Contract electronics assemblers keep telling us the same thing: after soldering, somebody still sits there trimming leads with hand cutters. I want a benchtop four-axis gantry robot that clips leads from circuit boards one at a time. About 200 a year, mid-priced. We're a small machine builder with milling and sheet metal in house. Our press brake can't fold a deep U, and this volume won't pay for moulds or casting tools.

It needs 300 x 300 x 100 mm of travel and a cutter that can face any direction. Speeds are 800 mm/s across and fore-and-aft, 400 mm/s up and down, and 720 degrees a second turning. The table takes 8 kg. It cuts copper leads up to 1.6 mm, leaves stubs of 2 mm at most and comes back to the same point within 0.1 mm. The first job is a board 30.5 x 43.5 x 1.6 mm with 13 mm corner radii and parts up to 5.5 mm tall on the side away from the leads. I want at least a dozen per load. On crowded boards the operator must be able to change the cutter's approach angle without re-teaching every point. Offcuts mustn't land on the boards.

Ready to run, it has to fit a bench space 800 wide, 800 deep and 900 high, and weigh no more than 75 kg. It gets 230 V at 350 W and shop air at 0.6 MPa. While it runs, nobody should be able to reach the cutter or the moving parts from any side (ISO 13857), and people will lean on whatever keeps them out, so allow 100 N. Nothing may drop when the power goes off.

# The design

**What the cut and a crash ask for**

A 1.6 mm lead has 2.0 mm² of copper. At about 200 MPa in shear it takes 400 N, so I buy an air nipper rated 500 N. That force closes inside the jaws and the frame never sees it. I size the frame for a slow crash: a linear drive's 100 N peak at the cutting point. The table drive moves 8 kg plus about 3 kg of saddle, table and fixture.

**The table moves and the bridge stays**

A bridge travelling over a fixed table would move roughly 12 kg of bridge and 9 kg of head. At 5 m/s² that is 105 N. Moving the table takes 11 x 5 = 55 N, so the bridge is fixed. Two 30 x 100 columns carry a beam 560 long and 100 high, with the head's rails in its front channel. The price is depth: at the rear end of travel the fixture reaches 56 mm past the base.

**One belt drive, used three times**

A screw of 10 mm lead would need 4,800 rpm for 800 mm/s, which is no speed for a stepper. A 24-tooth pulley on a 3 mm pitch belt moves 72 mm a turn and needs 667 rpm. The 100 N peak takes 100 x 11.46 mm = 1.15 N m from a 1.2 N m closed-loop motor; the rated 55 N takes 0.63 N m. Torque at speed on 24 V has to be tested. The encoder's 4,000 counts a turn give 0.018 mm each.

X and Y each run on two miniature rails with four blocks. Z has one rail with two blocks 52 mm apart, which leaves room for its belt in a 128 mm wide head. Z is the hard case: 100 N acting 400 mm below the blocks puts 40 N m / 0.052 m = 770 N on each, against a rating of 4.61 kN. On X the same crash gives about 320 N a block from the moment.

About 3 kg hangs on Z. A spring-applied 1 N m brake on its motor holds 1 / 0.01146 = 87 N against 30 N. At the ends of travel, the X and Y saddles and the top of the Z slide meet polyurethane buffers; a rubber pad stops Z at the bottom.

**Turning the cutter without a rotary air joint**

Half a turn each way reaches every direction, so the air tubes can hang outside and need no rotary joint. A fixed stop would block part of the turn. A swinging dog between two pins lets the shaft go 183 degrees each way.

A 0.59 N m motor drives the shaft through 16 and 64 teeth, for 1.2 N m rated. With all 1.6 kg of turning parts taken at 100 mm radius, that reaches 720 deg/s in about 0.17 s. In a crash the lower 6902 bearing sees 100 x 398 / 52.6 = 757 N, against a static rating of over 2 kN.

The scrap box and hose turn under the head's floor, so the 12 mm shaft stands out a long way. The crash moment at its socket is 33.8 N m, or 200 MPa, below C45's yield of about 340 MPa. It is limber, though: about 17 N/mm at the cutting point. A crash at full speed would bend it: 9 kg of head at 0.8 m/s carry 2.9 J, which at this stiffness means about 310 N and 630 MPa. Before release the controller must therefore allow full speed only with the tool raised clear of the fixture.

**Changing the angle but not the point**

A plain pivot on the shaft would move the cut whenever the angle changed. The nipper therefore slides on an arc centred on the cutting point and is locked by two screws. The slot allows 35 to 48 degrees. The blade's underside rises at atan(3.5 / 7) = 27 degrees, so flatter settings would only serve leads at the edge of an open fixture, and with X fully left the nipper would strike the left pane.

**Fifteen boards, leads up**

The fixture has three rows of five nests, each 31 x 44 mm and 1.8 deep. That leaves 0.25 mm of play a side, while the open jaws leave 0.7 mm beside the thickest lead. Under each board there is 6.2 mm for parts. A hinged lid with a sprung hook holds the boards down. An air ejector above the jaws blows offcuts through a wide hose into a filtered box on the tool.

**Closing the cell around a fixture that leaves the base**

The front has a hinged door, watched by a fail-safe sensor, and the sides have flat panes. A flat pane at the base's rear edge would cost at least 76 mm of travel, because the lid's stop reaches y = 644 and the base ends at 568. The rear pane is therefore bent into a floor, a back and a top that leans to the beam. With the lid shut it clears the lid's stop by 10.7 mm; a lid left open would run into it. A sensor must see the lid shut before any axis may move, since homing too would drive the tool into an open lid. That need is still missed: where the sensor sits, and how its lead follows the table, has to be worked out. The head and its tubes travel through the open top.

**Making 200 a year**

- Plates, saddles and tool parts are milled from 6061-T6. Threads go right through where they can, so one jig taps them.
- Side members, beam and beam cover are 6063-T6 extrusions. Their simple dies are the only shaping tools bought. Columns, guard and door are sawn from profile.
- Panels and head cover are laser cut and bent DC01 steel. The head would be a deep U, so its front and left side are folded and its right side and top are welded on.
- Panes are laser cut acrylic.

Motors, guides, belts, bearings, brake, nipper, valves, switches and most electrics are bought.

**Wires and air**

The electrics stand on a tray under the deck. The Y motor hangs among them, 10.6 mm above the tray. Cables and two 6 mm tubes leave at the left rear, climb a duct behind the column and cross to the head in a carrier of 60 mm bend radius. The stop button or the door sensor releases a safety relay, which drops valves and brake at once and motor torque 0.3 s later. Encoders stay live, so loading loses no position.

**Building it and getting back in**

Base and electrics come first, then the beam with its drive built on the bench, then the head and its wiring. The deck goes in with the whole Y drive on it, followed by front panel, table, fixture, tool and guard. For service, the front panel comes off, the deck's six screws come out from above, and the deck lifts and leaves through the door opening. The Y cover draws out from under the table, so the belt can be tensioned with the fixture in place.

**Check against the brief**

The model that follows doesn't yet have the lid sensor, the hood or a door lock. Its release waits for all three.

- Travel: met, 302 x 302 x 102 mm between stops and 366 degrees. Trailing left at 35 degrees, the nipper reaches 140 mm and the left pane is 150 mm away; at 19 degrees it would reach 160 mm.
- Speeds: to be tested.
- 8 kg on the table: met, at about 5 m/s² before friction.
- 1.6 mm copper: met by the nipper's rating.
- Stubs: met by the sum at 38 degrees, missed at 48. The blades' tips cut 1.0 mm above the board, but at 38 degrees of tilt the edges rise by 11 degrees and at 48 degrees by 21, so the far side of a 1.6 mm lead is left taller: 1.0 + 1.6 x tan 21° = 1.6 mm at 48 degrees, or 1.9 mm with 0.1 mm of position error and a board 10% thin. A cut at 1.7 mm would leave 2.3 mm there. That is still to be tested, also for blades touching the solder. The arc's 0.1 mm of play a side can lift the tips another 0.2 mm or so when the angle is changed: 2.1 mm at 48 degrees, 1.8 mm at 38. Its groove must fit closer, or the tips be set to a height gauge after each change.
- 0.1 mm repeatability: to be tested. One newton of hose pull moves the cut 0.06 mm, and the tool must settle before each cut.
- Boards: met, 15 a load with 6.2 mm under them.
- Approach angle: met by the arc, from 35 to 48 degrees. The lid's inner rim stands 1.2 mm above the blades' tips. At 35 degrees the blade's heel is only 7 x sin 35° - 3.5 x cos 35° = 1.1 mm above them, so the nipper needs 8 mm between the lead and the rim that it trails over; at 48 degrees it needs 4 mm. Leads nearer the rim are cut with the nipper trailing the other way. Above 45 degrees the ejector's nozzle, 10 mm ahead of the cut, could then strike the lid where it has its full height, so those leads are cut at 43 degrees or less. Clearance over this fixture is still to be tested.
- Offcuts: to be tested.
- Space: met, 716 wide over the pressure gauge, 705 deep, 795 high without the hood, which must stay within 900.
- Mass: 66 kg without the hood; to be weighed with it.
- Supply: the 24 V unit is rated 350 W output; mains draw is to be measured. At full output it would exceed 350 W, so the drivers' currents must be limited to suit. The air parts suit 0.6 MPa.
- Reach from any side: missed. The top is open and an arm can go over the 525 mm guard. Before sale it needs a fixed clear hood over head, beam and cable carrier that takes 100 N. There is 900 - 795 = 105 mm of height for it, and 75 - 66 = 9 kg. The door needs a lock that frees it only at standstill: stopping from 0.8 m/s at 5 m/s² takes 0.16 s, in which a hand at 1.6 m/s (ISO 13855) goes 256 mm, and the fixture comes much nearer than that.
- 100 N on the guard: met at the sides, with panes 6 mm thick; the open top waits for the hood. It isn't shown for the 4 mm door pane or the 3 mm rear pane, 554 mm wide: their bow and the rear guard's cemented joints have to be worked out. A 3 mm side pane wouldn't break but could bow about 35 mm. With X fully left and the nipper trailing left at 38 degrees, its air fitting is 16 mm from the pane; below about 28 degrees it would touch, and below about 32, turned partly rearward, it would strike the rear post. Twice the thickness cuts the bow to 35 / 8 = 4.4 mm and costs 1.1 kg. The tilt slot starts at 35 degrees, where the fitting reaches 140 mm; the post's corner is √(120² + 81²) = 145 mm from the shaft and the bowed pane 150 - 4.4 = 145.6 mm. Whether the air tube rubs there is to be tested.
- No drop at power-off: met, 87 N against 30 N.
- Shop limits: met, with no moulds, no casting tools and no deep U.
- Price: not costed.

design.py (build123d, millimetres) builds the pieces and their assembly, and ends with product, the parts list, where each made piece names the folder of its shop programs. Its other words: bodies: what moves as one, the first standing still; joins: how the copies of a body hold; joints: a tree, each at 0 in the pose drawn; stops: copies that meet at the end of a range; couples: gears, screws, belts and cables; followers: pushed along until they touch; springs: their two ends; cables: drawn only; order: each copy with the way it comes from, and how far; show: about six seconds of the product at work; pushed: stays until it is moved on; slings: cloth or cord fast to two bodies; carries: the load of its use; yearly: how many are made in a year; spec: the ratings, loads, sizes and flows of such a product; drives: what moves each axis; tools: tool points with their payload. Part 1 of 6:

FILE: design.py
import math
from collections import defaultdict, namedtuple
from functools import cache

from build123d import *


RIGHT, LEFT, BACK, FRONT, UP, DOWN = (1, 0, 0), (-1, 0, 0), (0, 1, 0), (0, -1, 0), (0, 0, 1), (0, 0, -1)
SIDES = (-1, 1)
STANDING, HANGING = (Align.CENTER, Align.CENTER, Align.MIN), (Align.CENTER, Align.CENTER, Align.MAX)
CUT = Mode.SUBTRACT

# ---------------------------------------------------------------- Standards and stock
PITCH = {3: 0.5, 4: 0.7, 5: 0.8, 6: 1, 8: 1.25}  # ISO 261, coarse
CLEAR = {3: 3.4, 4: 4.5, 5: 5.5, 6: 6.6, 8: 9}  # ISO 273, medium
SINK = {3: 6.2, 4: 8, 5: 9.5, 6: 11, 8: 14}  # counterbores for ISO 4762 heads
KEY = {3: 2.5, 4: 3, 5: 4, 6: 5, 8: 6}  # ISO 4762 sockets
CAP_HEAD = {3: 5.5, 4: 7, 5: 8.5, 6: 10, 8: 13}  # ISO 4762
BUTTON_HEAD = {3: (5.7, 1.65), 4: (7.6, 2.2), 5: (9.5, 2.75)}  # ISO 7380
SUNK_HEAD = 2.24  # ISO 10642, times the thread
NUT = {3: (5.5, 2.4), 4: (7, 3.2), 10: (16, 5)}  # ISO 4032, and ISO 4035 for M10: across flats, height
DRILL_POINT = 0.3  # height of a 118 degree point, times the diameter
G18, G18_PITCH, G18_DEEP = 9.73, 0.907, 6  # G1/8 air ports
FLAG_T, PANEL_T, BRACKET_T, HEAVY_T = 0.91, 1.52, 1.9, 3.04  # sheet gauges
PRESS, SLIP = 0.02, 0.02  # reamed under a pin that is pressed, over one that slips
DOWEL, DOWEL_PROUD, SMALL_DOWEL, SMALL_PROUD = 5, 6, 3, 4  # ISO 2338, and how far each stands out of the piece that holds it
DOWEL_FLOOR, DOWEL_SLOT = 0.5, 2  # room under a dowel's end; play of the second dowel along its slot
PINS = {"Dowel": (DOWEL, 16), "Deck dowel": (DOWEL, 12), "Small dowel": (SMALL_DOWEL, 10), "Arc dowel": (SMALL_DOWEL, 16), "Clamp pin": (SMALL_DOWEL, 20)}  # diameter, length
DOWEL_IN = PINS["Dowel"][1] - DOWEL_PROUD
LEAD_IN = 0.4
TAP_DRILL = {3: 2.5, 4: 3.3, 5: 4.2, 6: 5, 8: 6.8}
BUSH_WALL = 1.5  # of the soft bushes that line cable holes

# ---------------------------------------------------------------- Base
BASE_W, BASE_D = 560, 568
FOOT_D, FOOT_H = 40, 25
FEET = [(x, y) for x in (-232, 232) for y in (60, 520)]
PLATE_T = 10
PLATE_Z = FOOT_H + PLATE_T
PLATE_WINDOW = (400, 478, 12)  # the tray closes it
MEMBER_W, MEMBER_H = 30, 100
MEMBER_WALL, MEMBER_VOID_W = 12, 12  # outer wall, voids behind it
MEMBER_VOIDS = [(9, 31), (43, 65), (77, 86)]  # from, to, above the base plate
MEMBER_END_IN, MEMBER_END_H = 12, (37, 71)  # M5 in the ribs' ends, for the panels
FRAME_BOLT_H = (20, 54)  # posts and columns, above the base plate
LEDGE_W, LEDGE_T, LEDGE_SCREW_IN = 18, 6, 40
PLATE_SCREW_IN, PLATE_SINK = 18, 6.2
BASE_SCREW_Y, BASE_DOWEL_Y = (44, 204, 364, 504), (124, 434)
DECK_SCREW_Y = (7.5, 463, 555)  # from above, so that the deck lifts off the electrics
COLUMN_DOWEL_H = (82, 13)  # above the base plate
LOOM_HOLE, LOOM_Y = 25, 530  # cables leave through the left member
CABLE_HOLE, LEAD_HOLE, AIR_Y = 14, 8.5, 355
DECK_Z, DECK_T, DECK_SEAM = PLATE_Z + MEMBER_H, 12, 0.2
DECK_W = BASE_W - 2 * (MEMBER_W + DECK_SEAM)

PANEL_W = 558
PANEL_TOP = DECK_Z + PANEL_T
PANEL_LINE = [(15, PANEL_TOP), (-5, PANEL_TOP), (-47, 97), (-47, 59), (-33, FOOT_H), (0, FOOT_H)]  # outer face: y, z
PANEL_HOLE = 16.2  # buttons, stop and pendant socket
BUTTON_X, STOP_X = (-111, 9, 129), 222
CHEEK_SCREW_Y, CHEEK_SCREW_Z = -9, (56, 94)
BLOCK_W, BLOCK_D, BLOCK_Z = 18.9, 18, (48, 114)  # panel blocks
REAR_LIP, REAR_BEND_R = 18, 0.8  # the lip reaches under the base plate
REAR_Z = 80  # height of inlet, fan and socket
INLET_X, INLET_CUT, INLET_SCREW = 165, (27.5, 47.5), 20  # IEC 60320 C14 with switch and fuse
FAN_X, FAN, FAN_T, FAN_PITCH = 80, 60, 25, 50
SOCKET_X = -70  # GX16 for the teach pendant
VENT_W, VENT_L, VENT_PITCH, VENTS, VENT_X = 4, 60, 8, 14, -170
GRILLE = (28, 42, 50, 54, 50, 42, 28)  # slots before the fan

# Electrics, on a tray under the deck
TRAY_W, TRAY_L, TRAY_T, TRAY_SCREW = 450, 548, 6.35, (212, 260)
TRAY_Z = PLATE_Z + TRAY_T
DRIVER_X, DRIVER_Y, DRIVER_SCREW = -160, {"R": 80, "Z": 203, "X": 326, "Y": 449}, 56
DRIVER_L, DRIVER_W, DRIVER_H = 118, 75, 34
DRIVER_PLUGS = {"supply": (-38, 16), "motor": (-8, 36), "signal": (24, 22), "torque off": (43, 10)}  # middle, width
SUPPLY_AT, SUPPLY_SIZE, SUPPLY_HOLES, SUPPLY_SINK = (165, 290), (115, 215, 30), (25, 75), 2.3
FILTER_AT, FILTER_SCREW = (165, 475), 30
RELAY_AT, FUSES_AT, BOX_LUG = (15, 75), (150, 100), 46
MODULE, RELAY_H, FUSES_H, BLADE_FUSE, FUSE_PITCH = (80, 45), 56, 40, (5, 19, 8), 12
VALVES_AT, VALVES_SCREW, VALVES_H, VALVE_X = (-30, 390), 29, 20, 11
EARTHS = {"inlet": (219, 470), "rear panel": (207, 470), "supply": (219, 425), "deck": (207, 425), "front panel": (207, 70),
          "left member": (-219, 100), "right member": (219, 100)}  # each wire has a screw of its own
PANEL_EARTH_X, FRONT_EARTH_Y, DECK_EARTH, MEMBER_EARTH_Y = 222, -16, (207, 515), 205
BOARD_AT, BOARD_L, BOARD_W, BOARD_T, BOARD_HOLE, STANDOFF_H = (15, 200), 160, 100, 1.6, 3.2, 10
BOARD_HOLES = [(x, y) for x in (-75, 75) for y in (-45, 45)]
BOARD_PLUGS = {"R drive": (-61, -42), "Z drive": (-42, -42), "X drive": (-23, -42), "Y drive": (-4, -42), "buttons": (16, -42), "relay": (35, -42), "supply": (60, -42),
               "R home": (-62, 42), "Z home": (-49, 42), "X home": (-36, 42), "Y home": (-23, 42), "nipper": (-10, 42), "ejector": (1, 42), "brake": (12, 42), "pendant": (31, 42), "fan": (60, 42)}

# ---------------------------------------------------------------- Guard and door
PROFILE, PROFILE_R, PROFILE_CORE = 30, 1.5, 6.8  # 30 x 30, slot 8
SLOT_W, SLOT_LIP, SLOT_ROOM, SLOT_KNEE, SLOT_DEEP = 8.2, 2.1, 16.5, 5.3, 9
POST_X, POST_Y, POST_Z, POST_H = (BASE_W + PROFILE) / 2, (15, 395), 18, 504
POST_CAP_T = 3.5
TOP_RAIL_Z, LOW_RAIL_Z = POST_Z + POST_H - PROFILE / 2, DECK_Z - PROFILE / 2
SIDE_RAIL_L = POST_Y[1] - POST_Y[0] - PROFILE
CORNER_L, CORNER_W, CORNER_T, CORNER_HOLE = 35, 28, 4.5, 21  # cast corner brackets
PANE_T, SIDE_PANE_T, PANE_L, PANE_H, PANE_Z, PANE_SCREW_Z = 3, 6, 404, 382, 137, (150, 480)
CATCH_Z, CATCH_H, CATCH_BACK, CATCH_SCREW, MAGNET_OUT, MAGNET_D, MAGNET_L = (183, 420), 36, 13, 9, 36, 12, 12
SENSOR_X, SENSOR, SENSOR_L, SENSOR_Y, SENSOR_TOP, SENSOR_SCREW_Y, SENSOR_ADJUST = -208, 18, 36, 16, 488, (41, 49), 2
SENSOR_BRACKET_X, SENSOR_BRACKET_D, SENSOR_BRACKET_H, SENSOR_BRACKET_SCREW_X = (-270, -198), 25, 30, (-260, -232)
REGULATOR_OUT, REGULATOR_Y, REGULATOR_TOP, REGULATOR_NECK, REGULATOR_PORT = 33, 295, 130, 30, 32
REGULATOR_BRACKET_W, REGULATOR_BRACKET_H, REGULATOR_BRACKET_SCREW = 46, 20, 13

DOOR_W, DOOR_H, DOOR_Z, DOOR_OPEN = 556, 350, 316, 100.5
BAR_W, BAR_T = 30, 15
BAR_SLOT_W, BAR_LIP, BAR_ROOM, BAR_SLOT_DEEP = 6, 2, 10.2, 7
BAR_VOID, BAR_VOID_W = (10, 21), 5
DOOR_PANE_T, DOOR_GROOVE_W, DOOR_GROOVE, DOOR_PANE_PLAY = 4, 5.6, 6, 1
GASKET_T, GASKET_BACK = 1, 0.6  # the groove squeezes its lips by a fifth
DOOR_PANE_W, DOOR_PANE_H = (size - 2 * (BAR_W - DOOR_GROOVE + DOOR_PANE_PLAY) for size in (DOOR_W, DOOR_H))
DOOR_KEY_L, DOOR_KEY_SCREWS = 55, (25, 42)
HINGE_X, HINGE_T, HINGE_L, HINGE_SCREW, HINGE_Z = 279, 4, 50, (16, 15), (213, 418)
STRIKE_W, STRIKE_L, STRIKE_IN, STRIKE_Z, STRIKE_SCREWS = 28, 60, 18, (172, 432), (-22, 3)
HANDLE_X, HANDLE_RISE, HANDLE_W, HANDLE_D, HANDLE_L, HANDLE_CAP = -205, 4, 43, 12, 104, 10  # a recessed pull, let into the pane
HANDLE_RIM, HANDLE_PLAY, HANDLE_SCREW, HANDLE_CLIP_T = 2, 0.3, 46, 1.2

# ---------------------------------------------------------------- Bridge
COLUMN_W, COLUMN_D, COLUMN_Y, COLUMN_TOP = 30, 100, 463, 618
COLUMN_SLOT, COLUMN_CORE, COLUMN_VOID, COLUMN_BOLT = 35, 4.2, (20, 46), 13
BEAM_H, BEAM_Z, BEAM_Y = 100, 568, 443
BEAM_WALL, BEAM_BOX, BEAM_SKIN, BEAM_FLANGE, BEAM_FLANGE_T = 8, 70, 5, 13, 3
BEAM_PAD, BEAM_PAD_T, BEAM_BOLT_Y, BEAM_BOLT_Z = 40, 12, (15, 33), 44  # M6 in the beam's ends
BEAM_DOWEL_Y = sum(BEAM_BOLT_Y) / 2
BEAM_WINDOW, BEAM_LOOM_X = (112, 62), -250  # the window bares the motor's socket too
ACCESS_X, ACCESS_COVER, ACCESS_SCREW = -223, (30, 36, 2), 12  # a cover on the beam's top, over the hole through which the home switch's lead is drawn in
FASCIA_L, FASCIA_H, FASCIA_D, FASCIA_FLAT, FASCIA_WALL = 620, 80, 10, 62, 3
FASCIA_SCREW, FASCIA_GROOVES, FASCIA_GROOVE_PITCH, FASCIA_GROOVE = (305, 20), 5, 5.5, (1.6, 0.8)
DUCT, DUCT_Z, DUCT_SCREW_Z = 30, (36, 540), (160, 480)
CARRIER_Y, CARRIER_W, CARRIER_H, CARRIER_R, CARRIER_LINK = 492, 38, 20, 60, 25
CARRIER_FIXED_X, CARRIER_LOOP_X, CARRIER_MOVING_X, CARRIER_SCREW, CARRIER_WALL = -162, 192, 86, (9, 9), 2
SHELF_W, SHELF_X, SHELF_DROP, SHELF_SCREW = 28, 98, 26, (7, 17)  # carries the carrier's moving end

# A clear guard closes the back of the cell, and stands off the base so that the fixture runs out into it
REAR_PANE_Y, REAR_PANE_TOP, REAR_PANE_LEAN, REAR_PANE_R = 658, 530, 25, 6
REAR_PANE_GAP = 2  # to base, columns and beam
REAR_PANE_W, REAR_PANE_FRONT = BASE_W - 2 * PANE_T, BEAM_Y + BEAM_BOX + REAR_PANE_GAP
REAR_PANE_KNEE = REAR_PANE_TOP - (REAR_PANE_Y - REAR_PANE_FRONT - PANE_T) / math.tan(math.radians(REAR_PANE_LEAN))
REAR_PANE_LINE = [(BASE_D + REAR_PANE_GAP, DECK_Z + REAR_PANE_GAP), (REAR_PANE_Y, DECK_Z + REAR_PANE_GAP), (REAR_PANE_Y, REAR_PANE_KNEE), (REAR_PANE_FRONT + PANE_T, REAR_PANE_TOP)]  # outer face: y, z
REAR_PANE_NOTCH_X, REAR_PANE_NOTCH_W, REAR_PANE_NOTCH_DEEP = -268, 6, 22  # for the door sensor's lead
REAR_CHEEK_SCREW_Y, REAR_CHEEK_SCREW_Z = COLUMN_Y + COLUMN_SLOT, (200, 420)
REAR_CHEEK_HOLE, REAR_CHEEK_EDGE, REAR_CHEEK_R = 8, 15, 5
PANE_WASHER, PANE_WAVE_WASHER = (5.3, 15, 1), (5.3, 10, 0.5)  # ISO 7093 and DIN 137, M5: bore, outside, thickness

# ---------------------------------------------------------------- The belt drive that X, Y and Z share
# In a drive's own frame u is the travel, v runs across it and w stands on the rails' seat.
BELT_PITCH, BELT_BACK, BELT_LAND, BELT_W, BELT_MID = 3, 0.8, 0.38, 15, 12.6  # HTD 3M
TEETH, PULLEY_HUB_L, PULLEY_FLANGE_T = 24, 7.5, 1.2
PITCH_R = TEETH * BELT_PITCH / (2 * math.pi)
PULLEY_FACE = 16.2
MOTOR, MOTOR_HOLES, MOTOR_PILOT, MOTOR_FLANGE_T, MOTOR_L, ENCODER_L = 56.4, 47.14, 38.1, 5, 56, 19  # NEMA 23
MOTOR_WALL, MOTOR_POCKET, MOTOR_POCKET_R, MOTOR_SEAT, MOTOR_PLUG = 8, 58, 4.5, 38.15, 45
RAIL_W, RAIL_H, RAIL_PITCH, RAIL_SINK = 15, 10, 40, 4.5  # miniature 15 profile rail
CARRIAGE_L, CARRIAGE_W, CARRIAGE_H, CARRIAGE_HOLES = 42.1, 32, 16, (20, 25)
RAIL_PIN_PROUD = 3  # the first rail of each axis lies against three pins
SADDLE_L, SADDLE_TOP, SADDLE_ROOF, SADDLE_RIM, SADDLE_SINK = 110, 28, 22, 14, 5.5
SEAT_PLAY = 0.5  # beside the carriages, on the side that has no datum
EAR_U, EAR_W, EAR_R = 68, 14, 8.5  # a saddle's ears meet the buffers
BELT_WAY, ANCHOR_WAY = 28, 42  # grooves under a saddle
ANCHOR_L, ANCHOR_V, ANCHOR_W, ANCHOR_SCREW, ANCHOR_SINK = 36, (-3, 22), (1, 4.8), (14, 18.5), 3.2  # length, width, floor
GRIP_V, GRIP_SCREW = (2, PITCH_R - BELT_LAND), 6
ANCHOR_WALL, BELT_PLATE_H, BELT_SET_SCREW = 15, 17, (7.5, 15.5, 6)  # two set screws press the plate, and with it the belt's ends, into the grip's teeth: u, w, length
FORK_W, FORK_H, FORK_NOSE, FORK_THROAT, FORK_TAIL, FORK_R = 14, 30, 7, 15, 30, 2.5
FORK_FOOT_W, FORK_FOOT_T, FORK_SCREW, FORK_SLOT = 34, 5, (-22.5, 12), 4
IDLER_PIN, IDLER_PIN_L, IDLER_PLAY = 5, 26, 0.1  # the pin is shut in between the seat and the floor of its hole
IDLER_L = PULLEY_FACE + 2 * PULLEY_FLANGE_T
IDLER_SLEEVE_D, IDLER_SLEEVE_L = 7.6, IDLER_L + 1
FORK_GAP = IDLER_SLEEVE_L + 2 * IDLER_PLAY
JACK_U, JACK_T, JACK_H, JACK_SCREW, JACK_SINK = -265, 10, 20, 11, 4.5
BUFFER_D, BUFFER_H, BUFFER_SLEEVE = 25, 25, (6.4, 12, 18)  # the screw clamps a steel sleeve: bore, outside, length
FLAG_H, FLAG_REACH, FLAG_OFFSET, FLAG_TAB, FLAG_SCREW = 10, 20, 9, 8, 3.5
SWITCH_AHEAD, SWITCH_FOOT_T, SWITCH_SCREWS, SWITCH_CABLE_U = 15, 3, (-9, -16), -247

Y_COVER_Y = (21, 547)
Y_MID = 287
Drive = namedtuple("Drive", "name fixed moving frame pulley idler rails rail_l pins blocks stroke pose flag jack plug")
Y_DRIVE = Drive("Y", "frame", "table", Location(Plane((0, Y_MID, DECK_Z), BACK, UP)), 222, -222, (-38, 38), 424, 160, 40, 151, -126, (-SADDLE_L / 2, -38, 0), Y_COVER_Y[0] + BRACKET_T - Y_MID, 180)
X_DRIVE = Drive("X", "frame", "head", Location(Plane((19, BEAM_Y, BEAM_Z), RIGHT, FRONT)), 222, -222, (-30, 30), 424, 160, 40, 151, 93, (-SADDLE_L / 2, -30, 0), JACK_U, 180)
Z_DRIVE = Drive("Z", "head", "ram", Location(Plane((143, 384, 640), UP, FRONT)), 119, -85, (59,), 196, 70, 26, 51, 26, (53, 40, 180), -129, 90)

# ---------------------------------------------------------------- Y axis, table and fixture
Y_COVER_W, Y_COVER_H, Y_COVER_LIP, Y_COVER_FOOT = 120, 36, 7, 2
Y_COVER_SCREWS = {3: (53, 27), 4: (44.5, 9)}  # thread: across, above the deck
END_BLOCK_W, END_BLOCK_H, END_BLOCK_SCREW = 115, 32, 36
REST_W, REST_SCREW = 112, 48  # the cover's rear end lies on a rest, so that it draws out from under the table
NIP_U, NIP_W, NIP_H, NIP_R, NIP_SCREW_U = -46, 17, 21, 14.5, (-40, -26)  # a block fills the belt's nip; from the pulley's axis
TABLE_W, TABLE_L, TABLE_T, TABLE_RISE = 150, 146, 10, 41
Y_LEG_W, TABLE_SCREW, TABLE_SINK = 12, (69, 42), 5.2
TABLE_GRID, TABLE_GRID_COUNT = (25, 24), (5, 6)
TABLE_Y, TABLE_TOP = Y_DRIVE.frame.position.Y + Y_DRIVE.pose, DECK_Z + TABLE_RISE + TABLE_T
FIXTURE_X, FIXTURE_Y, FIXTURE_W, FIXTURE_L, FIXTURE_T, LID_T = -70, 57, 206, 290, 8, 5
FIXTURE_SCREWS = [(x, y) for x in (-50, 25) for y in (-12, 60)]  # on the table's grid
DOWELS, TABLE_DOWEL_Y = [(-37.5, -12), (12.5, -12)], 21  # fixture on table, table on saddle
NEST_PITCH, NESTS, NEST_MID = (38, 77), (5, 3), 131
NEST, NEST_DEEP, NEST_WINDOW = (31, 44, 13), 1.8, (26, 39, 11)  # width, length, corner radius
NEST_RELIEF = (58, 16)  # for a fingertip at each end of a board
LID_TROUGH, LID_TROUGH_DEEP, LID_MOUTH, LID_MOUTH_DEEP, LID_WINDOW = (194, 54, 12), 1, (35, 48, 14), 3, (28, 41, 12)
LID_SCALLOP_AT, LID_SCALLOP_R = (9, -18), 8.5
LID_HINGE_Y, LID_HINGE_X, LID_HINGE_L, LID_HINGE_W, LID_HINGE_T, LID_KNUCKLE, LID_HINGE_SCREW, LID_SEAM = 278, 60, 40, 25, 1, 4.4, (14, 7.5), 0.3
LID_OPEN, LID_AXIS_Z = 105, FIXTURE_T + LID_T + LID_KNUCKLE / 2
LID_STOP_W, LID_STOP_Y, LID_STOP_SCREW_Y, LID_STOP_SINK, LID_STOP_TOE = 10, 254, (259, 271.5), 4, (16, 40)  # its toe, measured from the hinge, comes up under the base
LID_STOP_NOTCH = (12, 248, 4.5)  # in the base: width, end, corner radius
KEEPER_W, KEEPER_L, KEEPER_T, KEEPER_HORNS, KEEPER_OUT, KEEPER_NOTCH, KEEPER_SCREW = 45, 20, 3, 26, 10, (14, 2), (15, 11)
KEEPER_DROP, KEEPER_LEDGE_D, KEEPER_LEDGE_T = 4.5, 2.7, 2  # its horns hang before the lid's edge, with the hook's ledge between them
HOOK_W, HOOK_T, HOOK_PIN, HOOK_PIVOT, HOOK_TAIL_Y, HOOK_PLAY, HOOK_FREE = 10, 10, 3, (-1.5, -4), 2, 0.3, 14
HOOK_RAMP, HOOK_RAMP_H, HOOK_R, HOOK_STEP = 60, 6, 1.3, 1.5
LATCH_W, LATCH_H, LATCH_Y, LATCH_FORK_Y, LATCH_PLAY, LATCH_SCREW_Y = 18, 19, (-5, 24), 5.6, 0.3, (11, 19)
LATCH_SPRING, LATCH_SPRING_Z, LATCH_SPRING_HOLE, LATCH_SPRING_SEATS = (4.6, 0.6), -14.5, 5.1, (0, 12.5)  # outside and wire, height, its holes and their floors

# ---------------------------------------------------------------- Head
HEAD_X = X_DRIVE.frame.position.X + X_DRIVE.pose
HEAD_W, HEAD_Y, HEAD_Z, HEAD_H, HEAD_D, HEAD_R = 128, 247, 510, 285, 151, 6
HOOD_D, HOOD_Z, HOOD_LIP = 223, 174, 25
HEAD_RETURN = 20  # the brake can't fold so deep a U, so the right side is welded on here
HEAD_SCREW_Z, TIE_SLOT, TIE_SLOT_Y, TIE_SLOT_Z = (26, 158, 238), (44, 5), 181, (203, 218, 233)
TIE_W, TIE_T, TIE_HEAD, TIE_PITCH = 2.5, 1, (3.6, 4.7, 5), 16  # cable ties
BACK_Y, BACK_T, BACK_W, BACK_Z = Z_DRIVE.frame.position.Y, 10, 124.4, (511, 793)
BACK_HOLE, BACK_HOLE_AT = 18, (-50, 778)  # for cables
X_LEG_L, X_LEG_T, X_LEG_SCREW = 48, 10, (12, 47)
FLOOR_T, FLOOR_SCREW, FLOOR_HOLE, X_SADDLE_R = 10, 58, 14, 6  # the floor's screws go in past the X saddle's round corners
SHAFT_X, SHAFT_Y = Z_DRIVE.frame.position.X - Z_DRIVE.rails[0], 299
SLIDE_U, SLIDE_V, SLIDE_STEP, SLIDE_TAB = (-62, 42), (13.5, 90), 24, 1
SLIDE_TOP, SLIDE_TOP_V, Z_BUFFER_V = Z_DRIVE.flag[0], 31, 70  # beside the brake the slide reaches higher, past its carriage, to the upper buffer
Z_PAD, Z_PAD_Y = (20, 6), 358  # the lower buffer lies on the head's floor
SLIDE_Z = Z_DRIVE.frame.position.Z + Z_DRIVE.pose
CLIP_AT, CLIP_REACH, CLIP_RISE, CLIP_LEGS = (46, 48.5), 11.5, 5.3, 1.8  # the clamp that holds the R motor's cable to the slide

# A spring-applied brake on the Z motor's shaft holds the slide whenever the power is off
BRAKE_D, BRAKE_L, BRAKE_PCD, BRAKE_TURN, BRAKE_HUB = 56, 29, 48, 60, (14, 10)  # turn: the side where its leads leave
BRAKE_DISC, BRAKE_ARMATURE, BRAKE_GAP, BRAKE_SLEEVE, BRAKE_LEAD_Z = 5, 3, 0.15, 5.5, 14.4
BRAKE_MOUNT_U, BRAKE_MOUNT_W, BRAKE_MOUNT_H, BRAKE_MOUNT_ROOF, BRAKE_MOUNT_ROOM, BRAKE_MOUNT_HOLE = (-19, 31), 58, 29, 6, 32, 12
BRAKE_MOUNT_SCREW, BRAKE_MOUNT_DOWEL = (6, 23.5), (-3, 24.5)
BRAKE_Z = BRAKE_MOUNT_H + BRACKET_T
MOTOR_SHAFT_D, MOTOR_SHAFT_L, Z_SHAFT_L = 8, 21, 50
PARALLEL_KEY_B, PARALLEL_KEY_H, PARALLEL_KEY_L, PARALLEL_KEY_CHAMFER = 2, 2, 8, 0.2  # DIN 6885 A
KEYWAY = Location(Plane((0, MOTOR_SHAFT_D / 2 - 1.2, 44), UP, BACK))  # its floor, from the motor's face

# R axis
HOUSING_Z, HOUSING_H, HOUSING_W, HOUSING_FLANGE_W, HOUSING_FLANGE_T = SLIDE_Z + SLIDE_U[0], 65, 36, 62, 12
HOUSING_BACK = BACK_Y - SADDLE_TOP - SHAFT_Y
HOUSING_SCREW, HOUSING_SCREW_Z, HOUSING_RELIEF, HOUSING_RELIEF_Y = 25, (20, 55), 20, 31
HOUSING_DOWEL_Z = sum(HOUSING_SCREW_Z) / 2
SHAFT_BEARING, BEARING_SHOULDER, BEARING_BORE, WAVE_T = (15, 28, 7, 19.2), 4, 24, 1.4  # bearing 6902; the wave washer preloads the pair
SPACER_L = HOUSING_H - BEARING_SHOULDER - 2 * SHAFT_BEARING[2] - WAVE_T
INNER_SPACER, COLLAR, COLLAR_L = (15.1, 19), (10.1, 19), 7.5
R_PLATE_T, R_PLATE_W, R_PLATE_SCREW, R_CENTRES, R_ADJUST = 5, 44, 13, 60, 2
R_MOTOR, R_MOTOR_HOLES, R_MOTOR_PILOT, R_MOTOR_L = 42.3, 31, 22, 48  # NEMA 17
R_TEETH, R_BELT_W, R_PULLEY_FACE = (64, 16), 9, 11
CAM_Z = HOUSING_Z + HOUSING_H - WAVE_T + COLLAR_L
R_PULLEY_Z = CAM_Z + HEAVY_T
R_PULLEY_TOP = R_PULLEY_Z + PULLEY_HUB_L + R_PULLEY_FACE + 2 * PULLEY_FLANGE_T
R_FLAG_Z = R_PULLEY_TOP + COLLAR_L
CAM_D, CAM_REACH, FINGER_W = 30, 21, 4  # the cam's finger swings a dog against one of two pins, so that R stops a little past each half turn
DOG_X, DOG_REACH, DOG_BOSS, DOG_T, DOG_SWING, DOG_PIN_AT, DOG_SHOULDER = 35, 15, 9, 5.8, 21, 8, (4, 6)
R_STOP = round(180 - DOG_SWING + math.degrees(math.asin((DOG_X * math.sin(math.radians(DOG_SWING)) - FINGER_W) / CAM_REACH)), 1)
R_FLAG_D, R_FLAG_REACH, R_SWITCH_RISE = 22, 33, 6
SHAFT_D, SHAFT_LOW, SHAFT_IN, SHAFT_PIN, SHAFT_PIN_Z = 11.98, 372, 45, (3, 14), 37  # bonded and pinned in the spindle's socket
SPINDLE_SOCKET, SPINDLE_PILOT = (12, 45.5), (11.8, 46)  # reamed, drilled: diameter and depth
SPINDLE_L, SPINDLE_FLANGE_D, SPINDLE_NECK, SPINDLE_CENTRE = 107, 19, 10, 4
JOURNAL_L = 2 * SHAFT_BEARING[2] + SPACER_L - 0.5  # short of the upper ring's face, so that the nut clamps the rings
SPINDLE_THREAD, SPINDLE_FLAT = (1, 9), (4, 66)  # M10 x 1 on its top, 9 long; the flat that keys cam, pulley and flag: its height and where it begins

# ---------------------------------------------------------------- Tool
# From the cutting point, s runs back along the nipper, f toward the door and n square to both, upward.
TIP_Z, TILT = 266, 38
CLAMP_Z, CLAMP_X, CLAMP_BACK, CLAMP_BORE, CLAMP_SLIT = (109, 127), (-20, 20), 12, 12, 1.5
CLAMP_SCREW_X, CLAMP_SCREW_PITCH = 14.5, 9
CLAMP_PIN_Z = CLAMP_Z[1] - SMALL_DOWEL / 2  # a pin through the shaft lies in a groove of the clamp, and sets the tool's height and angle
CLAMP_LEG_F, CLAMP_LEG_X, CLAMP_LEG_Z = 15, (-16, 10), 70
ARC_R, ARC_W, ARC_F, ARC_T, ARC_FOOT, ARC_SLOT = 81, 24, 27, 8, 11.5, (29, 58)
ARC_SCREWS, ARC_SINK, TILT_SCREWS = [(-9, 81), (4, 81)], 4.2, (-6, 10)
ARC_DOWELS = [(-12.5, 73), (6.5, 89)]  # they put the cutting point on the R axis
NIPPER_W, NIPPER_N, NIPPER_S, NIPPER_CAP_L = 36, (-17.5, 24.5), (55, 125), 24
NIPPER_SCREWS = [(s, n) for s in (61, 100) for n in (-13, 20)]
NIPPER_TOP_SCREWS = [(s, f) for s in (38, 50) for f in (-10, 10)]
BLADE_PIVOT, BLADE_N, BLADE_GAP, BLADE_HEEL = (36, 8), (-3.5, 4), 3, 7
NIPPER_PLATE_S, NIPPER_PLATE_N, NIPPER_PLATE_T, ARC_PLAY = (57, 105), (-20, 27), 10.5, 0.1
HOLDER_S, HOLDER_T, HOLDER_NOSE_W, HOLDER_POST_S, HOLDER_POST_T, HOLDER_POST_N = (-10, 56), 8, 28, (22, 46), 10, 46
EJECTOR_S, NOZZLE_D, NOZZLE_N, EJECTOR_TOP, EJECTOR_PORT_N = 4, 16, 9, 78, 46
EJECTOR_BACK, EJECTOR_KNOB_N = -10, 40
BOX_S, BOX_N, BOX_W, BOX_H, BOX_F, BOX_D = 42, 58.5, 56, 67, 68, 30
BOX_ROOM, BOX_WINDOW, WINDOW_T, WINDOW_SCREW, BOX_SCREW_F = (44, 55, 10), (50, 61, 3), 2, (21.5, 27), 74
WINDOW_HOLE, WINDOW_PLUG = 6, (8.5, 1.5, 7)  # the plug in the window's middle: head, its height, shank
FILTER_F, FILTER_FLOOR, FILTER_TONGUE, FILTER_PLAY, FILTER_ROOM, FILTER_VENT = 36, 5, 11, 0.15, (35, 46, 7), (40, 12, 52)
FOAM_T, FOAM_PADS, FOAM_OVER = 18, 2, 2  # the pads fill the filter block to its tongue's end, so that all scrap stays in the box
FILTER_SCREWS = [(30, 41), (40, 41)]
SPIGOT_F, SPIGOT_FLANGE, SPIGOT_FLANGE_T, SPIGOT_SCREW, SPIGOT_D, SPIGOT_BORE, SPIGOT_L = 85, (28, 22), 10, (10, 7.5), 13, 10, 18


# ================================================================ Features
def on(face, *points):
    """Places on a face that looks the given way."""
    return [Location(Plane(point, z_dir=face)) for point in points]


def within(frame, places):
    return [frame * at for at in places]


def sunk(places, depth):
    return [at * Pos(0, 0, -depth) for at in places]


def mirrored(u, v):
    return [(a * u, b * v) for a in SIDES for b in SIDES]


def polar(radius, degrees):
    return radius * math.cos(math.radians(degrees)), radius * math.sin(math.radians(degrees))


def about(size, middle=0):
    return middle - size / 2, middle + size / 2


def across_y(y):
    """The x-z sketch plane at y; it extrudes toward -y."""
    return Plane.XZ.offset(-y)


def block(x, y, z, mode=Mode.ADD):
    with Locations((sum(x) / 2, sum(y) / 2, sum(z) / 2)):
        Box(abs(x[1] - x[0]), abs(y[1] - y[0]), abs(z[1] - z[0]), mode=mode)


def bosses(places, d, height):
    with Locations(*places):
        Cylinder(d / 2, height, align=STANDING)


def drilled(places, d, depth):
    with Locations(*places):
        Cylinder(d / 2, depth, align=HANGING, mode=CUT)


def tapped_blind(places, thread, depth):
    """A thread, with the tap drill three pitches deeper."""
    core, floor = TAP_DRILL[thread], depth + 3 * PITCH[thread]
    drilled(places, thread, depth)
    drilled(places, core, floor)
    with Locations(*sunk(places, floor)):
        Cone(0, core / 2, core * DRILL_POINT, align=HANGING, mode=CUT)


def reamed_blind(places, d, depth, spare=1):
    """A dowel's hole, with the drill a little deeper than the reamer."""
    core = round(d) - 0.2
    drilled(places, d, depth)
    drilled(places, core, depth + spare)
    with Locations(*sunk(places, depth + spare)):
        Cone(0, core / 2, core * DRILL_POINT, align=HANGING, mode=CUT)


def dowel_seats(places, d, depth, blind=False):
    """For a pair of dowels: a reamed hole at the first place, and at the second a slot that points at it."""
    hole, slot = places
    (reamed_blind if blind else drilled)([hole], d + SLIP, depth)
    with BuildSketch() as shape:
        SlotCenterToCenter(DOWEL_SLOT, d + 2 * SLIP)
    extrude(Plane(slot.position, hole.position - slot.position, Plane(slot).z_dir) * shape.sketch, amount=-depth, mode=CUT)


def counterbored(places, thread, sink, depth):
    drilled(places, SINK[thread], sink)
    drilled(places, CLEAR[thread], depth)


def countersunk(places, thread, depth):
    drilled(places, CLEAR[thread], depth)
    with Locations(*places):
        Cone(0, SUNK_HEAD * thread / 2, SUNK_HEAD * thread / 2, align=HANGING, mode=CUT)


def lead_in(places, d):
    with Locations(*places):
        Cone(d / 2, d / 2 + LEAD_IN, LEAD_IN, align=HANGING, mode=CUT)


def outline(*corners):
    """A flat shape through corners (x, y), or (x, y, radius) where they are round."""
    with BuildSketch() as shape:
        Polygon(*[corner[:2] for corner in corners], align=None)
        for x, y, *radius in corners:
            if radius and radius[0]:
                fillet(shape.vertices().sort_by_distance((x, y, 0))[0], radius[0])
    return shape.sketch


def inside(line, t):
    """The line that runs t to the left of a bent line."""
    ways = [(Vector(b) - Vector(a)).normalized() for a, b in zip(line, line[1:])]
    lefts = [Vector(-way.Y, way.X) for way in ways]
    shifts = [(a + b) / (1 + a.dot(b)) for a, b in zip(lefts[:1] + lefts, lefts + lefts[-1:])]
    return [(x + t * shift.X, y + t * shift.Y) for (x, y), shift in zip(line, shifts)]


def folded(line, t, r):
    """The section of a sheet whose outer face follows the line and turns left at each bend, with inside radius r."""
    inner = inside(line, t)
    return outline(line[0], *[(*p, r + t) for p in line[1:-1]], line[-1], inner[-1], *[(*p, r) for p in inner[-2:0:-1]], inner[0])


def t_slot():
    """Slot 8 of the 30 series, its mouth on the x axis."""
    half = [(SLOT_W / 2, 0), (SLOT_W / 2, -SLOT_LIP), (SLOT_ROOM / 2, -SLOT_LIP), (SLOT_ROOM / 2, -SLOT_KNEE), (SLOT_ROOM / 2 - SLOT_DEEP + SLOT_KNEE, -SLOT_DEEP)]
    return outline(*[(-x, y) for x, y in half], *half[::-1])


# ================================================================ Places that two pieces share
def carriage_screws(drive):
    return on(UP, *[(side * drive.blocks + u, rail + v, SADDLE_TOP) for side in SIDES for rail in drive.rails for u, v in mirrored(CARRIAGE_HOLES[0] / 2, CARRIAGE_HOLES[1] / 2)])


def rail_holes(length):
    count = int((length - 12) // RAIL_PITCH) + 1
    return [(k - (count - 1) / 2) * RAIL_PITCH for k in range(count)]


def rail_pins(drive):
    return on(UP, *[(k * drive.pins, drive.rails[0] - math.copysign(RAIL_W + SMALL_DOWEL, drive.rails[0]) / 2, 0) for k in (-1, 0, 1)])


def buffer_places(drive):
    if drive is Z_DRIVE:
        return on(UP, (drive.stroke + SLIDE_TOP + BUFFER_D / 2, Z_BUFFER_V, 0))
    return on(UP, *[(side * (drive.stroke + EAR_U + BUFFER_D / 2), drive.rails[-1], 0) for side in SIDES])


def flag_place(drive):
    u, v, turn = drive.flag
    return Location((u, v, SADDLE_ROOF), (0, 0, turn))


def switch_place(drive):
    return Pos(math.copysign(drive.stroke, drive.flag[0]), 0, 0) * flag_place(drive) * Pos(-SWITCH_AHEAD, -FLAG_OFFSET, -SADDLE_ROOF)


ANCHOR_SCREWS, GRIP_SCREWS = (on(UP, *[(side * ANCHOR_SCREW[0], v, SADDLE_TOP) for side in SIDES]) for v in (ANCHOR_SCREW[1], GRIP_SCREW))
BELT_SET_SCREWS = on(BACK, *[(side * BELT_SET_SCREW[0], ANCHOR_V[1], BELT_SET_SCREW[1]) for side in SIDES])
FLAG_SCREWS = on(LEFT, *[(0, side * FLAG_SCREW, 0) for side in SIDES])
SWITCH_HOLES = on(UP, *[(u, 0, 0) for u in SWITCH_SCREWS])
FORK_HOLES = on(UP, *[(FORK_SCREW[0], side * FORK_SCREW[1], 0) for side in SIDES])
MOTOR_SCREWS = on(DOWN, *[(u, v, -MOTOR_WALL) for u, v in mirrored(MOTOR_HOLES / 2, MOTOR_HOLES / 2)])
JACK_HOLES = on(UP, *[(JACK_U + JACK_T / 2, side * JACK_SCREW, 0) for side in SIDES])
END_BLOCKS = {"End block": Pos(0, Y_COVER_Y[0] + BRACKET_T, 0), "Cover rest": Pos(0, Y_COVER_Y[1] - JACK_T, 0)}
REST_SCREWS = on(UP, *[(side * REST_SCREW, JACK_T / 2, Y_COVER_H) for side in SIDES])
NIP_SCREWS = on(UP, *[(u, 0, NIP_H) for u in NIP_SCREW_U])
BRAKE_SCREWS = on(UP, *[polar(BRAKE_PCD / 2, BRAKE_TURN + turn) for turn in (60, 180, 300)])
BRAKE_MOUNT_SCREWS, BRAKE_MOUNT_DOWELS = (on(UP, *[(u, side * v, 0) for side in SIDES]) for u, v in (BRAKE_MOUNT_SCREW, BRAKE_MOUNT_DOWEL))
DOG_PINS = [Location((DOG_X, 0, R_PLATE_T), (0, 0, side * DOG_SWING)) * Pos(-DOG_PIN_AT, -side * (FINGER_W + SMALL_DOWEL) / 2, 0) for side in SIDES]
END_BLOCK_HOLES = on(DOWN, *[(side * END_BLOCK_SCREW, JACK_T / 2, 0) for side in SIDES])
SLOPE = (Vector(0, *PANEL_LINE[1]) - Vector(0, *PANEL_LINE[2])).normalized()
SLOPE_MID = (Vector(0, *PANEL_LINE[1]) + Vector(0, *PANEL_LINE[2])) / 2
CONTROLS = [Location(Plane(SLOPE_MID + Vector(x, 0, 0), RIGHT, Vector(RIGHT).cross(SLOPE))) for x in (*BUTTON_X, STOP_X)]
MEMBER_ENDS = [(side * (BASE_W / 2 - MEMBER_END_IN), PLATE_Z + h) for side in SIDES for h in MEMBER_END_H]
DRIVER_HOLES = [(DRIVER_X, y + side * DRIVER_SCREW) for y in DRIVER_Y.values() for side in SIDES]
FILTER_HOLES = [(FILTER_AT[0] + side * FILTER_SCREW, FILTER_AT[1]) for side in SIDES]
MODULE_HOLES = [(x + side * BOX_LUG, y) for x, y in (RELAY_AT, FUSES_AT) for side in SIDES]
VALVES_HOLES = [(VALVES_AT[0] + side * VALVES_SCREW, VALVES_AT[1]) for side in SIDES]
STANDOFFS = [(BOARD_AT[0] + x, BOARD_AT[1] + y) for x, y in BOARD_HOLES]
SUPPLY_SCREWS = on(DOWN, *[(SUPPLY_AT[0] + x, SUPPLY_AT[1] + y, -TRAY_T) for x, y in mirrored(*SUPPLY_HOLES)])
TRAY_HOLES = [(x, BASE_D / 2 + y) for x, y in mirrored(*TRAY_SCREW)]
PLATE_SCREWS = on(DOWN, *[(side * (BASE_W / 2 - PLATE_SCREW_IN), y, -PLATE_T) for side in SIDES for y in BASE_SCREW_Y])
DECK_SCREWS = on(UP, *[(side * (BASE_W / 2 - LEDGE_SCREW_IN), y, 0) for side in SIDES for y in DECK_SCREW_Y])
MEMBER_DOWELS = on(DOWN, *[(-PLATE_SCREW_IN, y, 0) for y in BASE_DOWEL_Y])  # all three on the right member
LEDGE_DOWELS = on(UP, *[(-LEDGE_SCREW_IN, y, MEMBER_H - DECK_T) for y in BASE_DOWEL_Y])
COLUMN_DOWELS = on(RIGHT, *[(0, COLUMN_Y, h) for h in COLUMN_DOWEL_H])
BEAM_DOWELS = {side: on((side, 0, 0), *[(side * BASE_W / 2, BEAM_DOWEL_Y, k * BEAM_BOLT_Z) for k in (1, -1)]) for side in SIDES}
ACCESS = Pos(ACCESS_X, BEAM_DOWEL_Y, BEAM_H / 2)  # on the beam
ACCESS_SCREWS = on(UP, *[(0, side * ACCESS_SCREW, 0) for side in SIDES])
CARRIER_HOLES = [(CARRIER_SCREW[0], side * CARRIER_SCREW[1]) for side in SIDES]
TABLE_SCREWS = [(side * TABLE_SCREW[0], k * TABLE_SCREW[1]) for side in SIDES for k in (-1, 0, 1)]
TABLE_DOWELS = [(side * TABLE_SCREW[0], -side * TABLE_DOWEL_Y) for side in SIDES]
Y_SADDLE_DOWELS = on(UP, *[(y, -x, TABLE_RISE) for x, y in TABLE_DOWELS])
ON_TABLE = Pos(-FIXTURE_X, TABLE_Y - FIXTURE_Y, 0)  # the table's middle, seen from the fixture
LID_HINGE_HOLES = {side: [(k * LID_HINGE_X + j * LID_HINGE_SCREW[0], LID_HINGE_Y + side * LID_HINGE_SCREW[1]) for k in SIDES for j in SIDES] for side in SIDES}
KEEPER_HOLES = [(side * KEEPER_SCREW[0], KEEPER_SCREW[1]) for side in SIDES]
X_LEG_HOLES, X_LEG_RISE = mirrored(*X_LEG_SCREW), BEAM_Y - BACK_Y - BACK_T
X_SADDLE_DOWELS = on(UP, *[(0, side * X_LEG_SCREW[1], X_LEG_RISE) for side in SIDES])
SHELF_Z = COLUMN_TOP + 2 * CARRIER_R
SHELF_HOLES = [(side * SHELF_SCREW[0], -SHELF_SCREW[1]) for side in SIDES]
HOUSING_HOLES = [(side * HOUSING_SCREW, z) for side in SIDES for z in HOUSING_SCREW_Z]
SLIDE_DOWELS = on(UP, *[(SLIDE_U[0] + HOUSING_DOWEL_Z, Z_DRIVE.rails[0] + side * HOUSING_SCREW, SADDLE_TOP) for side in SIDES])
CLAMP_SCREWS = [(CLAMP_SCREW_X, z) for z in about(CLAMP_SCREW_PITCH, sum(CLAMP_Z) / 2)]
R_SWITCH = Location((R_FLAG_Z + FLAG_T / 2 - SLIDE_Z, Z_DRIVE.rails[0], SADDLE_TOP), (0, 0, -90))  # on the Z slide
SPIGOT_HOLES = mirrored(*SPIGOT_SCREW)
BOX_SCREWS = on(LEFT, (-BOX_W / 2, BOX_SCREW_F - BOX_F, 0)) + on(DOWN, (0, BOX_SCREW_F - BOX_F, -BOX_H / 2))


def drive_seat(drive, frame, wall):
    """The holes that a drive needs in the wall that carries it."""
    drilled(within(frame, on(UP, *[(u, v, 0) for u in rail_holes(drive.rail_l) for v in drive.rails])), 3, wall)
    drilled(within(frame, rail_pins(drive)), SMALL_DOWEL - PRESS, wall)
    drilled(within(frame * switch_place(drive), SWITCH_HOLES), 3, wall)
    drilled(within(frame, buffer_places(drive)), 6, wall)
    drilled(within(frame * Pos(drive.idler, 0, 0), FORK_HOLES), 4, wall)
    motor = frame * Pos(drive.pulley, 0, 0)
    drilled([motor], MOTOR_SEAT, wall)
    drilled(within(motor, MOTOR_SCREWS), 4, MOTOR_WALL)
    lead_in(within(motor, on(DOWN, (0, 0, -MOTOR_WALL))), MOTOR_SEAT)
    if wall > MOTOR_WALL:
        with BuildSketch() as pocket:
            RectangleRounded(MOTOR_POCKET, MOTOR_POCKET, MOTOR_POCKET_R)
        extrude(motor * Pos(0, 0, -wall) * pocket.sketch, amount=wall - MOTOR_WALL, mode=CUT)


def carriage_seat(drive):
    """The first rail's carriages lie against its shoulder."""
    block(about(2 * EAR_U), (drive.rails[0] - CARRIAGE_W / 2, drive.rails[-1] + CARRIAGE_W / 2 + SEAT_PLAY), (SADDLE_RIM, CARRIAGE_H), CUT)


def saddle_holes(drive):
    counterbored(carriage_screws(drive), 3, SADDLE_SINK, SADDLE_TOP)
    counterbored(ANCHOR_SCREWS + GRIP_SCREWS, 3, ANCHOR_SINK, SADDLE_TOP)
    tapped_blind(within(flag_place(drive), FLAG_SCREWS), 3, 6)

# ================================================================ Made pieces: base
@cache
def make_base_plate():
    """Origin: top face, middle of the front edge."""
    with BuildPart() as plate:
        block(about(BASE_W), (0, BASE_D), (-PLATE_T, 0))
        with BuildSketch():
            with Locations((0, BASE_D / 2)):
                RectangleRounded(*PLATE_WINDOW)
        extrude(amount=-PLATE_T, mode=CUT)
        counterbored(PLATE_SCREWS, 6, PLATE_SINK, PLATE_T)
        for side in SIDES:
            dowel_seats(on(UP, *[(side * (BASE_W / 2 - PLATE_SCREW_IN), y) for y in BASE_DOWEL_Y]), DOWEL, PLATE_T)
        drilled(on(UP, *FEET), 8, PLATE_T)
        drilled(on(UP, *TRAY_HOLES), 5, PLATE_T)
    return plate.part


@cache
def make_tray():
    """Carries the electrics. Origin: top face, over the middle of the base's front edge."""
    with BuildPart() as tray:
        with BuildSketch():
            with Locations((0, BASE_D / 2)):
                RectangleRounded(TRAY_W, TRAY_L, 5)
        extrude(amount=-TRAY_T)
        counterbored(SUPPLY_SCREWS, 4, SUPPLY_SINK, TRAY_T)
        drilled(on(UP, *TRAY_HOLES), CLEAR[5], TRAY_T)
        drilled(on(UP, *DRIVER_HOLES, *FILTER_HOLES, *MODULE_HOLES, *VALVES_HOLES, *EARTHS.values()), 4, TRAY_T)
        drilled(on(UP, *STANDOFFS), 3, TRAY_T)
    return tray.part


@cache
def member_section():
    """The right member's section, from its outer lower corner."""
    ledge = MEMBER_H - DECK_T
    with BuildSketch() as section:
        add(outline((0, 0, 0.5), (0, MEMBER_H, 0.5), (-MEMBER_W, MEMBER_H, 0.5), (-MEMBER_W, ledge), (-MEMBER_W - LEDGE_W, ledge, 0.5),
                    (-MEMBER_W - LEDGE_W, ledge - LEDGE_T, 0.5), (-MEMBER_W, ledge - LEDGE_T, 2), (-MEMBER_W, 0, 0.5)))
        with Locations((-MEMBER_W / 2, MEMBER_H)):
            add(t_slot(), mode=CUT)
        for low, high in MEMBER_VOIDS:
            with Locations((-MEMBER_WALL - MEMBER_VOID_W / 2, (low + high) / 2)):
                RectangleRounded(MEMBER_VOID_W, high - low, 1, mode=CUT)
    return section.sketch


@cache
def side_member():
    """What both members have, as the right one has it."""
    with BuildPart() as member:
        with BuildSketch(across_y(BASE_D)):
            add(member_section())
        extrude(amount=BASE_D)
        drilled(on(DOWN, *[(-PLATE_SCREW_IN, y, 0) for y in BASE_SCREW_Y]), 6, MEMBER_VOIDS[0][0])
        drilled(on(UP, *[(-LEDGE_SCREW_IN, y, MEMBER_H - DECK_T) for y in DECK_SCREW_Y]), 4, LEDGE_T)
        drilled(MEMBER_DOWELS, DOWEL - PRESS, MEMBER_VOIDS[0][0])
        drilled(COLUMN_DOWELS, DOWEL - PRESS, MEMBER_WALL)
        tapped_blind(on(LEFT, (-MEMBER_W, MEMBER_EARTH_Y, MEMBER_END_H[0])), 4, 7.5)
        drilled(on(RIGHT, *[(0, y, h) for y in POST_Y for h in FRAME_BOLT_H]), 6, MEMBER_WALL)
        drilled(on(RIGHT, *[(0, COLUMN_Y + side * COLUMN_BOLT, h) for side in SIDES for h in FRAME_BOLT_H]), 8, MEMBER_WALL)
        for face, y in ((FRONT, 0), (BACK, BASE_D)):
            tapped_blind(on(face, *[(-MEMBER_END_IN, y, h) for h in MEMBER_END_H]), 5, 10)
    return member.part


@cache
def make_right_member():
    with BuildPart() as member:
        add(side_member())
        drilled(LEDGE_DOWELS, DOWEL - PRESS, LEDGE_T)
    return member.part


@cache
def make_left_member():
    with BuildPart() as member:
        mirror(side_member(), about=Plane.YZ)
        drilled(on(LEFT, *[(0, LOOM_Y, h) for h in FRAME_BOLT_H]), LOOM_HOLE, MEMBER_W)
        drilled(on(LEFT, (0, AIR_Y, FRAME_BOLT_H[1])), CABLE_HOLE, MEMBER_W)
    return member.part


@cache
def make_deck():
    """Origin: top face, middle of the front edge."""
    seat = Pos(0, 0, -DECK_Z) * Y_DRIVE.frame
    with BuildPart() as deck:
        block(about(DECK_W), (0, BASE_D), (-DECK_T, 0))
        drive_seat(Y_DRIVE, seat, DECK_T)
        drilled(within(seat * Pos(Y_DRIVE.pulley, 0, -NIP_H), NIP_SCREWS), 3, DECK_T)
        countersunk(DECK_SCREWS, 4, DECK_T)
        dowel_seats(on(DOWN, *[(BASE_W / 2 - LEDGE_SCREW_IN, y, -DECK_T) for y in BASE_DOWEL_Y]), DOWEL, DOWEL_PROUD + DOWEL_FLOOR, blind=True)
        tapped_blind(on(DOWN, (*DECK_EARTH, -DECK_T)), 4, 7.5)
        drilled([end * at * Rot(180, 0, 0) for end in END_BLOCKS.values() for at in END_BLOCK_HOLES], CLEAR[5], DECK_T)
        drilled([seat * Pos(SWITCH_CABLE_U, Y_DRIVE.rails[0], 0)], LEAD_HOLE, DECK_T)
    return deck.part


@cache
def make_front_panel():
    """Origin: on the bench, under the middle of the base's front edge."""
    with BuildPart() as panel:
        with BuildSketch(Plane.YZ):
            add(folded(PANEL_LINE, PANEL_T, PANEL_T))
        extrude(amount=PANEL_W / 2, both=True)
        drilled(CONTROLS, PANEL_HOLE, PANEL_T)
        drilled(on(DOWN, (PANEL_EARTH_X, FRONT_EARTH_Y, FOOT_H)), CLEAR[4], PANEL_T)
    return panel.part


@cache
def make_panel_cheek():
    """Closes an end of the front panel, and is welded into it."""
    inner = inside(PANEL_LINE, PANEL_T)
    with BuildPart() as cheek:
        with BuildSketch(Plane.YZ):
            add(outline((0, DECK_Z), *[(*corner, PANEL_T) for corner in inner[1:-1]], inner[-1]))
            with Locations(*[(CHEEK_SCREW_Y, z) for z in CHEEK_SCREW_Z]):
                Circle(CLEAR[4] / 2, mode=CUT)
        extrude(amount=PANEL_T / 2, both=True)
    return cheek.part


@cache
def make_panel_block():
    """Origin: lower edge of the face that seats on the member."""
    low, high = BLOCK_Z
    with BuildPart() as piece:
        block(about(BLOCK_W), (-BLOCK_D, 0), (0, high - low))
        counterbored(on(FRONT, *[(0, -BLOCK_D, PLATE_Z + h - low) for h in MEMBER_END_H]), 5, 6, BLOCK_D)
        drilled(on(RIGHT, *[(BLOCK_W / 2, CHEEK_SCREW_Y, z - low) for z in CHEEK_SCREW_Z]), 4, BLOCK_W)
    return piece.part


@cache
def make_rear_panel():
    """Origin: on the bench, under the middle of the base's rear edge."""
    low = FOOT_H - PANEL_T - REAR_BEND_R
    with BuildPart() as panel:
        with BuildSketch(Plane.YZ):
            add(folded([(PANEL_T - REAR_LIP, low), (PANEL_T, low), (PANEL_T, DECK_Z)], PANEL_T, REAR_BEND_R))
        extrude(amount=BASE_W / 2, both=True)
        with BuildSketch(across_y(PANEL_T)):
            with Locations(*MEMBER_ENDS):
                Circle(CLEAR[5] / 2)
            with Locations((INLET_X, REAR_Z)):
                RectangleRounded(*INLET_CUT, 1)
                with GridLocations(2 * INLET_SCREW, 0, 2, 1):
                    Circle(CLEAR[3] / 2)
            with Locations((FAN_X, REAR_Z)):
                with GridLocations(FAN_PITCH, FAN_PITCH, 2, 2):
                    Circle(CLEAR[4] / 2)
            for k, length in enumerate(GRILLE):
                with Locations((FAN_X + (k - len(GRILLE) // 2) * (VENT_PITCH - 1), REAR_Z)):
                    SlotOverall(length, VENT_W, rotation=90)
            with Locations((PANEL_EARTH_X, REAR_Z)):
                Circle(CLEAR[4] / 2)
            with Locations((SOCKET_X, REAR_Z)):
                Circle(PANEL_HOLE / 2)
            with Locations((VENT_X, REAR_Z)):
                with GridLocations(VENT_PITCH, 0, VENTS, 1):
                    SlotOverall(VENT_L, VENT_W, rotation=90)
        extrude(amount=PANEL_T, mode=CUT)
    return panel.part


# ================================================================ Made pieces: the shared drive
@cache
def make_tensioner():
    """The idler's fork. Origin: on the seat, under the pin."""
    low, high = about(FORK_GAP, BELT_MID)
    with BuildPart() as fork:
        block((-FORK_TAIL, FORK_NOSE), about(FORK_W), (0, FORK_H))
        block((-FORK_TAIL, -FORK_THROAT), about(FORK_FOOT_W), (0, FORK_FOOT_T))
        with BuildSketch(Plane.XZ):
            add(outline((-FORK_THROAT, low, FORK_R), (FORK_NOSE - LEAD_IN, low), (FORK_NOSE, low - LEAD_IN), (FORK_NOSE, high + LEAD_IN), (FORK_NOSE - LEAD_IN, high), (-FORK_THROAT, high, FORK_R)))
        extrude(amount=FORK_W, both=True, mode=CUT)
        with BuildSketch():
            with Locations(*[at.position for at in FORK_HOLES]):
                SlotCenterToCenter(FORK_SLOT, CLEAR[4])
        extrude(amount=FORK_FOOT_T, mode=CUT)
        reamed_blind(on(DOWN, (0, 0, 0)), IDLER_PIN + SLIP, IDLER_PIN_L + 2 * IDLER_PLAY)
        lead_in(on(DOWN, (0, 0, 0)), IDLER_PIN + SLIP)
        drilled(on(LEFT, (-FORK_TAIL, 0, BELT_MID)), 4, FORK_TAIL - FORK_THROAT)
    return fork.part


@cache
def make_belt_anchor():
    """A channel in which grip, belt and plate are squeezed together. Origin: on the seat, under the middle of the saddle."""
    with BuildPart() as anchor:
        block(about(ANCHOR_L), ANCHOR_V, (ANCHOR_W[0], SADDLE_ROOF))
        block(about(ANCHOR_L), (GRIP_V[0], ANCHOR_WALL), (ANCHOR_W[1], SADDLE_ROOF), CUT)
        tapped_blind(sunk(ANCHOR_SCREWS, SADDLE_TOP - SADDLE_ROOF), 3, 8.5)
        drilled(BELT_SET_SCREWS, 4, ANCHOR_V[1] - ANCHOR_WALL)
    return anchor.part


@cache
def make_belt_plate():
    """Origin: on the belt's back, middle of the lower edge."""
    with BuildPart() as plate:
        with BuildSketch():
            with Locations((0, BELT_PLATE_H / 2)):
                RectangleRounded(ANCHOR_L, BELT_PLATE_H, 1)
        extrude(amount=BRACKET_T)
    return plate.part


@cache
def make_home_flag():
    """Origin: on the saddle's end face, between the screws."""
    back = -FLAG_OFFSET - FLAG_T / 2
    with BuildPart() as flag:
        with BuildSketch():
            add(folded([(-FLAG_REACH, back), (0, back), (0, FLAG_TAB)], FLAG_T, FLAG_T))
        extrude(amount=FLAG_H / 2, both=True)
        drilled(sunk(FLAG_SCREWS, -FLAG_T), CLEAR[3], FLAG_T)
    return flag.part


@cache
def make_jack_block():
    """Origin: on the seat, middle of the outer face."""
    with BuildPart() as piece:
        block((0, JACK_T), about(FORK_FOOT_W), (0, JACK_H))
        counterbored(on(LEFT, (0, 0, BELT_MID)), 4, JACK_SINK, JACK_T)
        drilled(within(Pos(-JACK_U, 0, JACK_H), JACK_HOLES), CLEAR[4], JACK_H)
    return piece.part
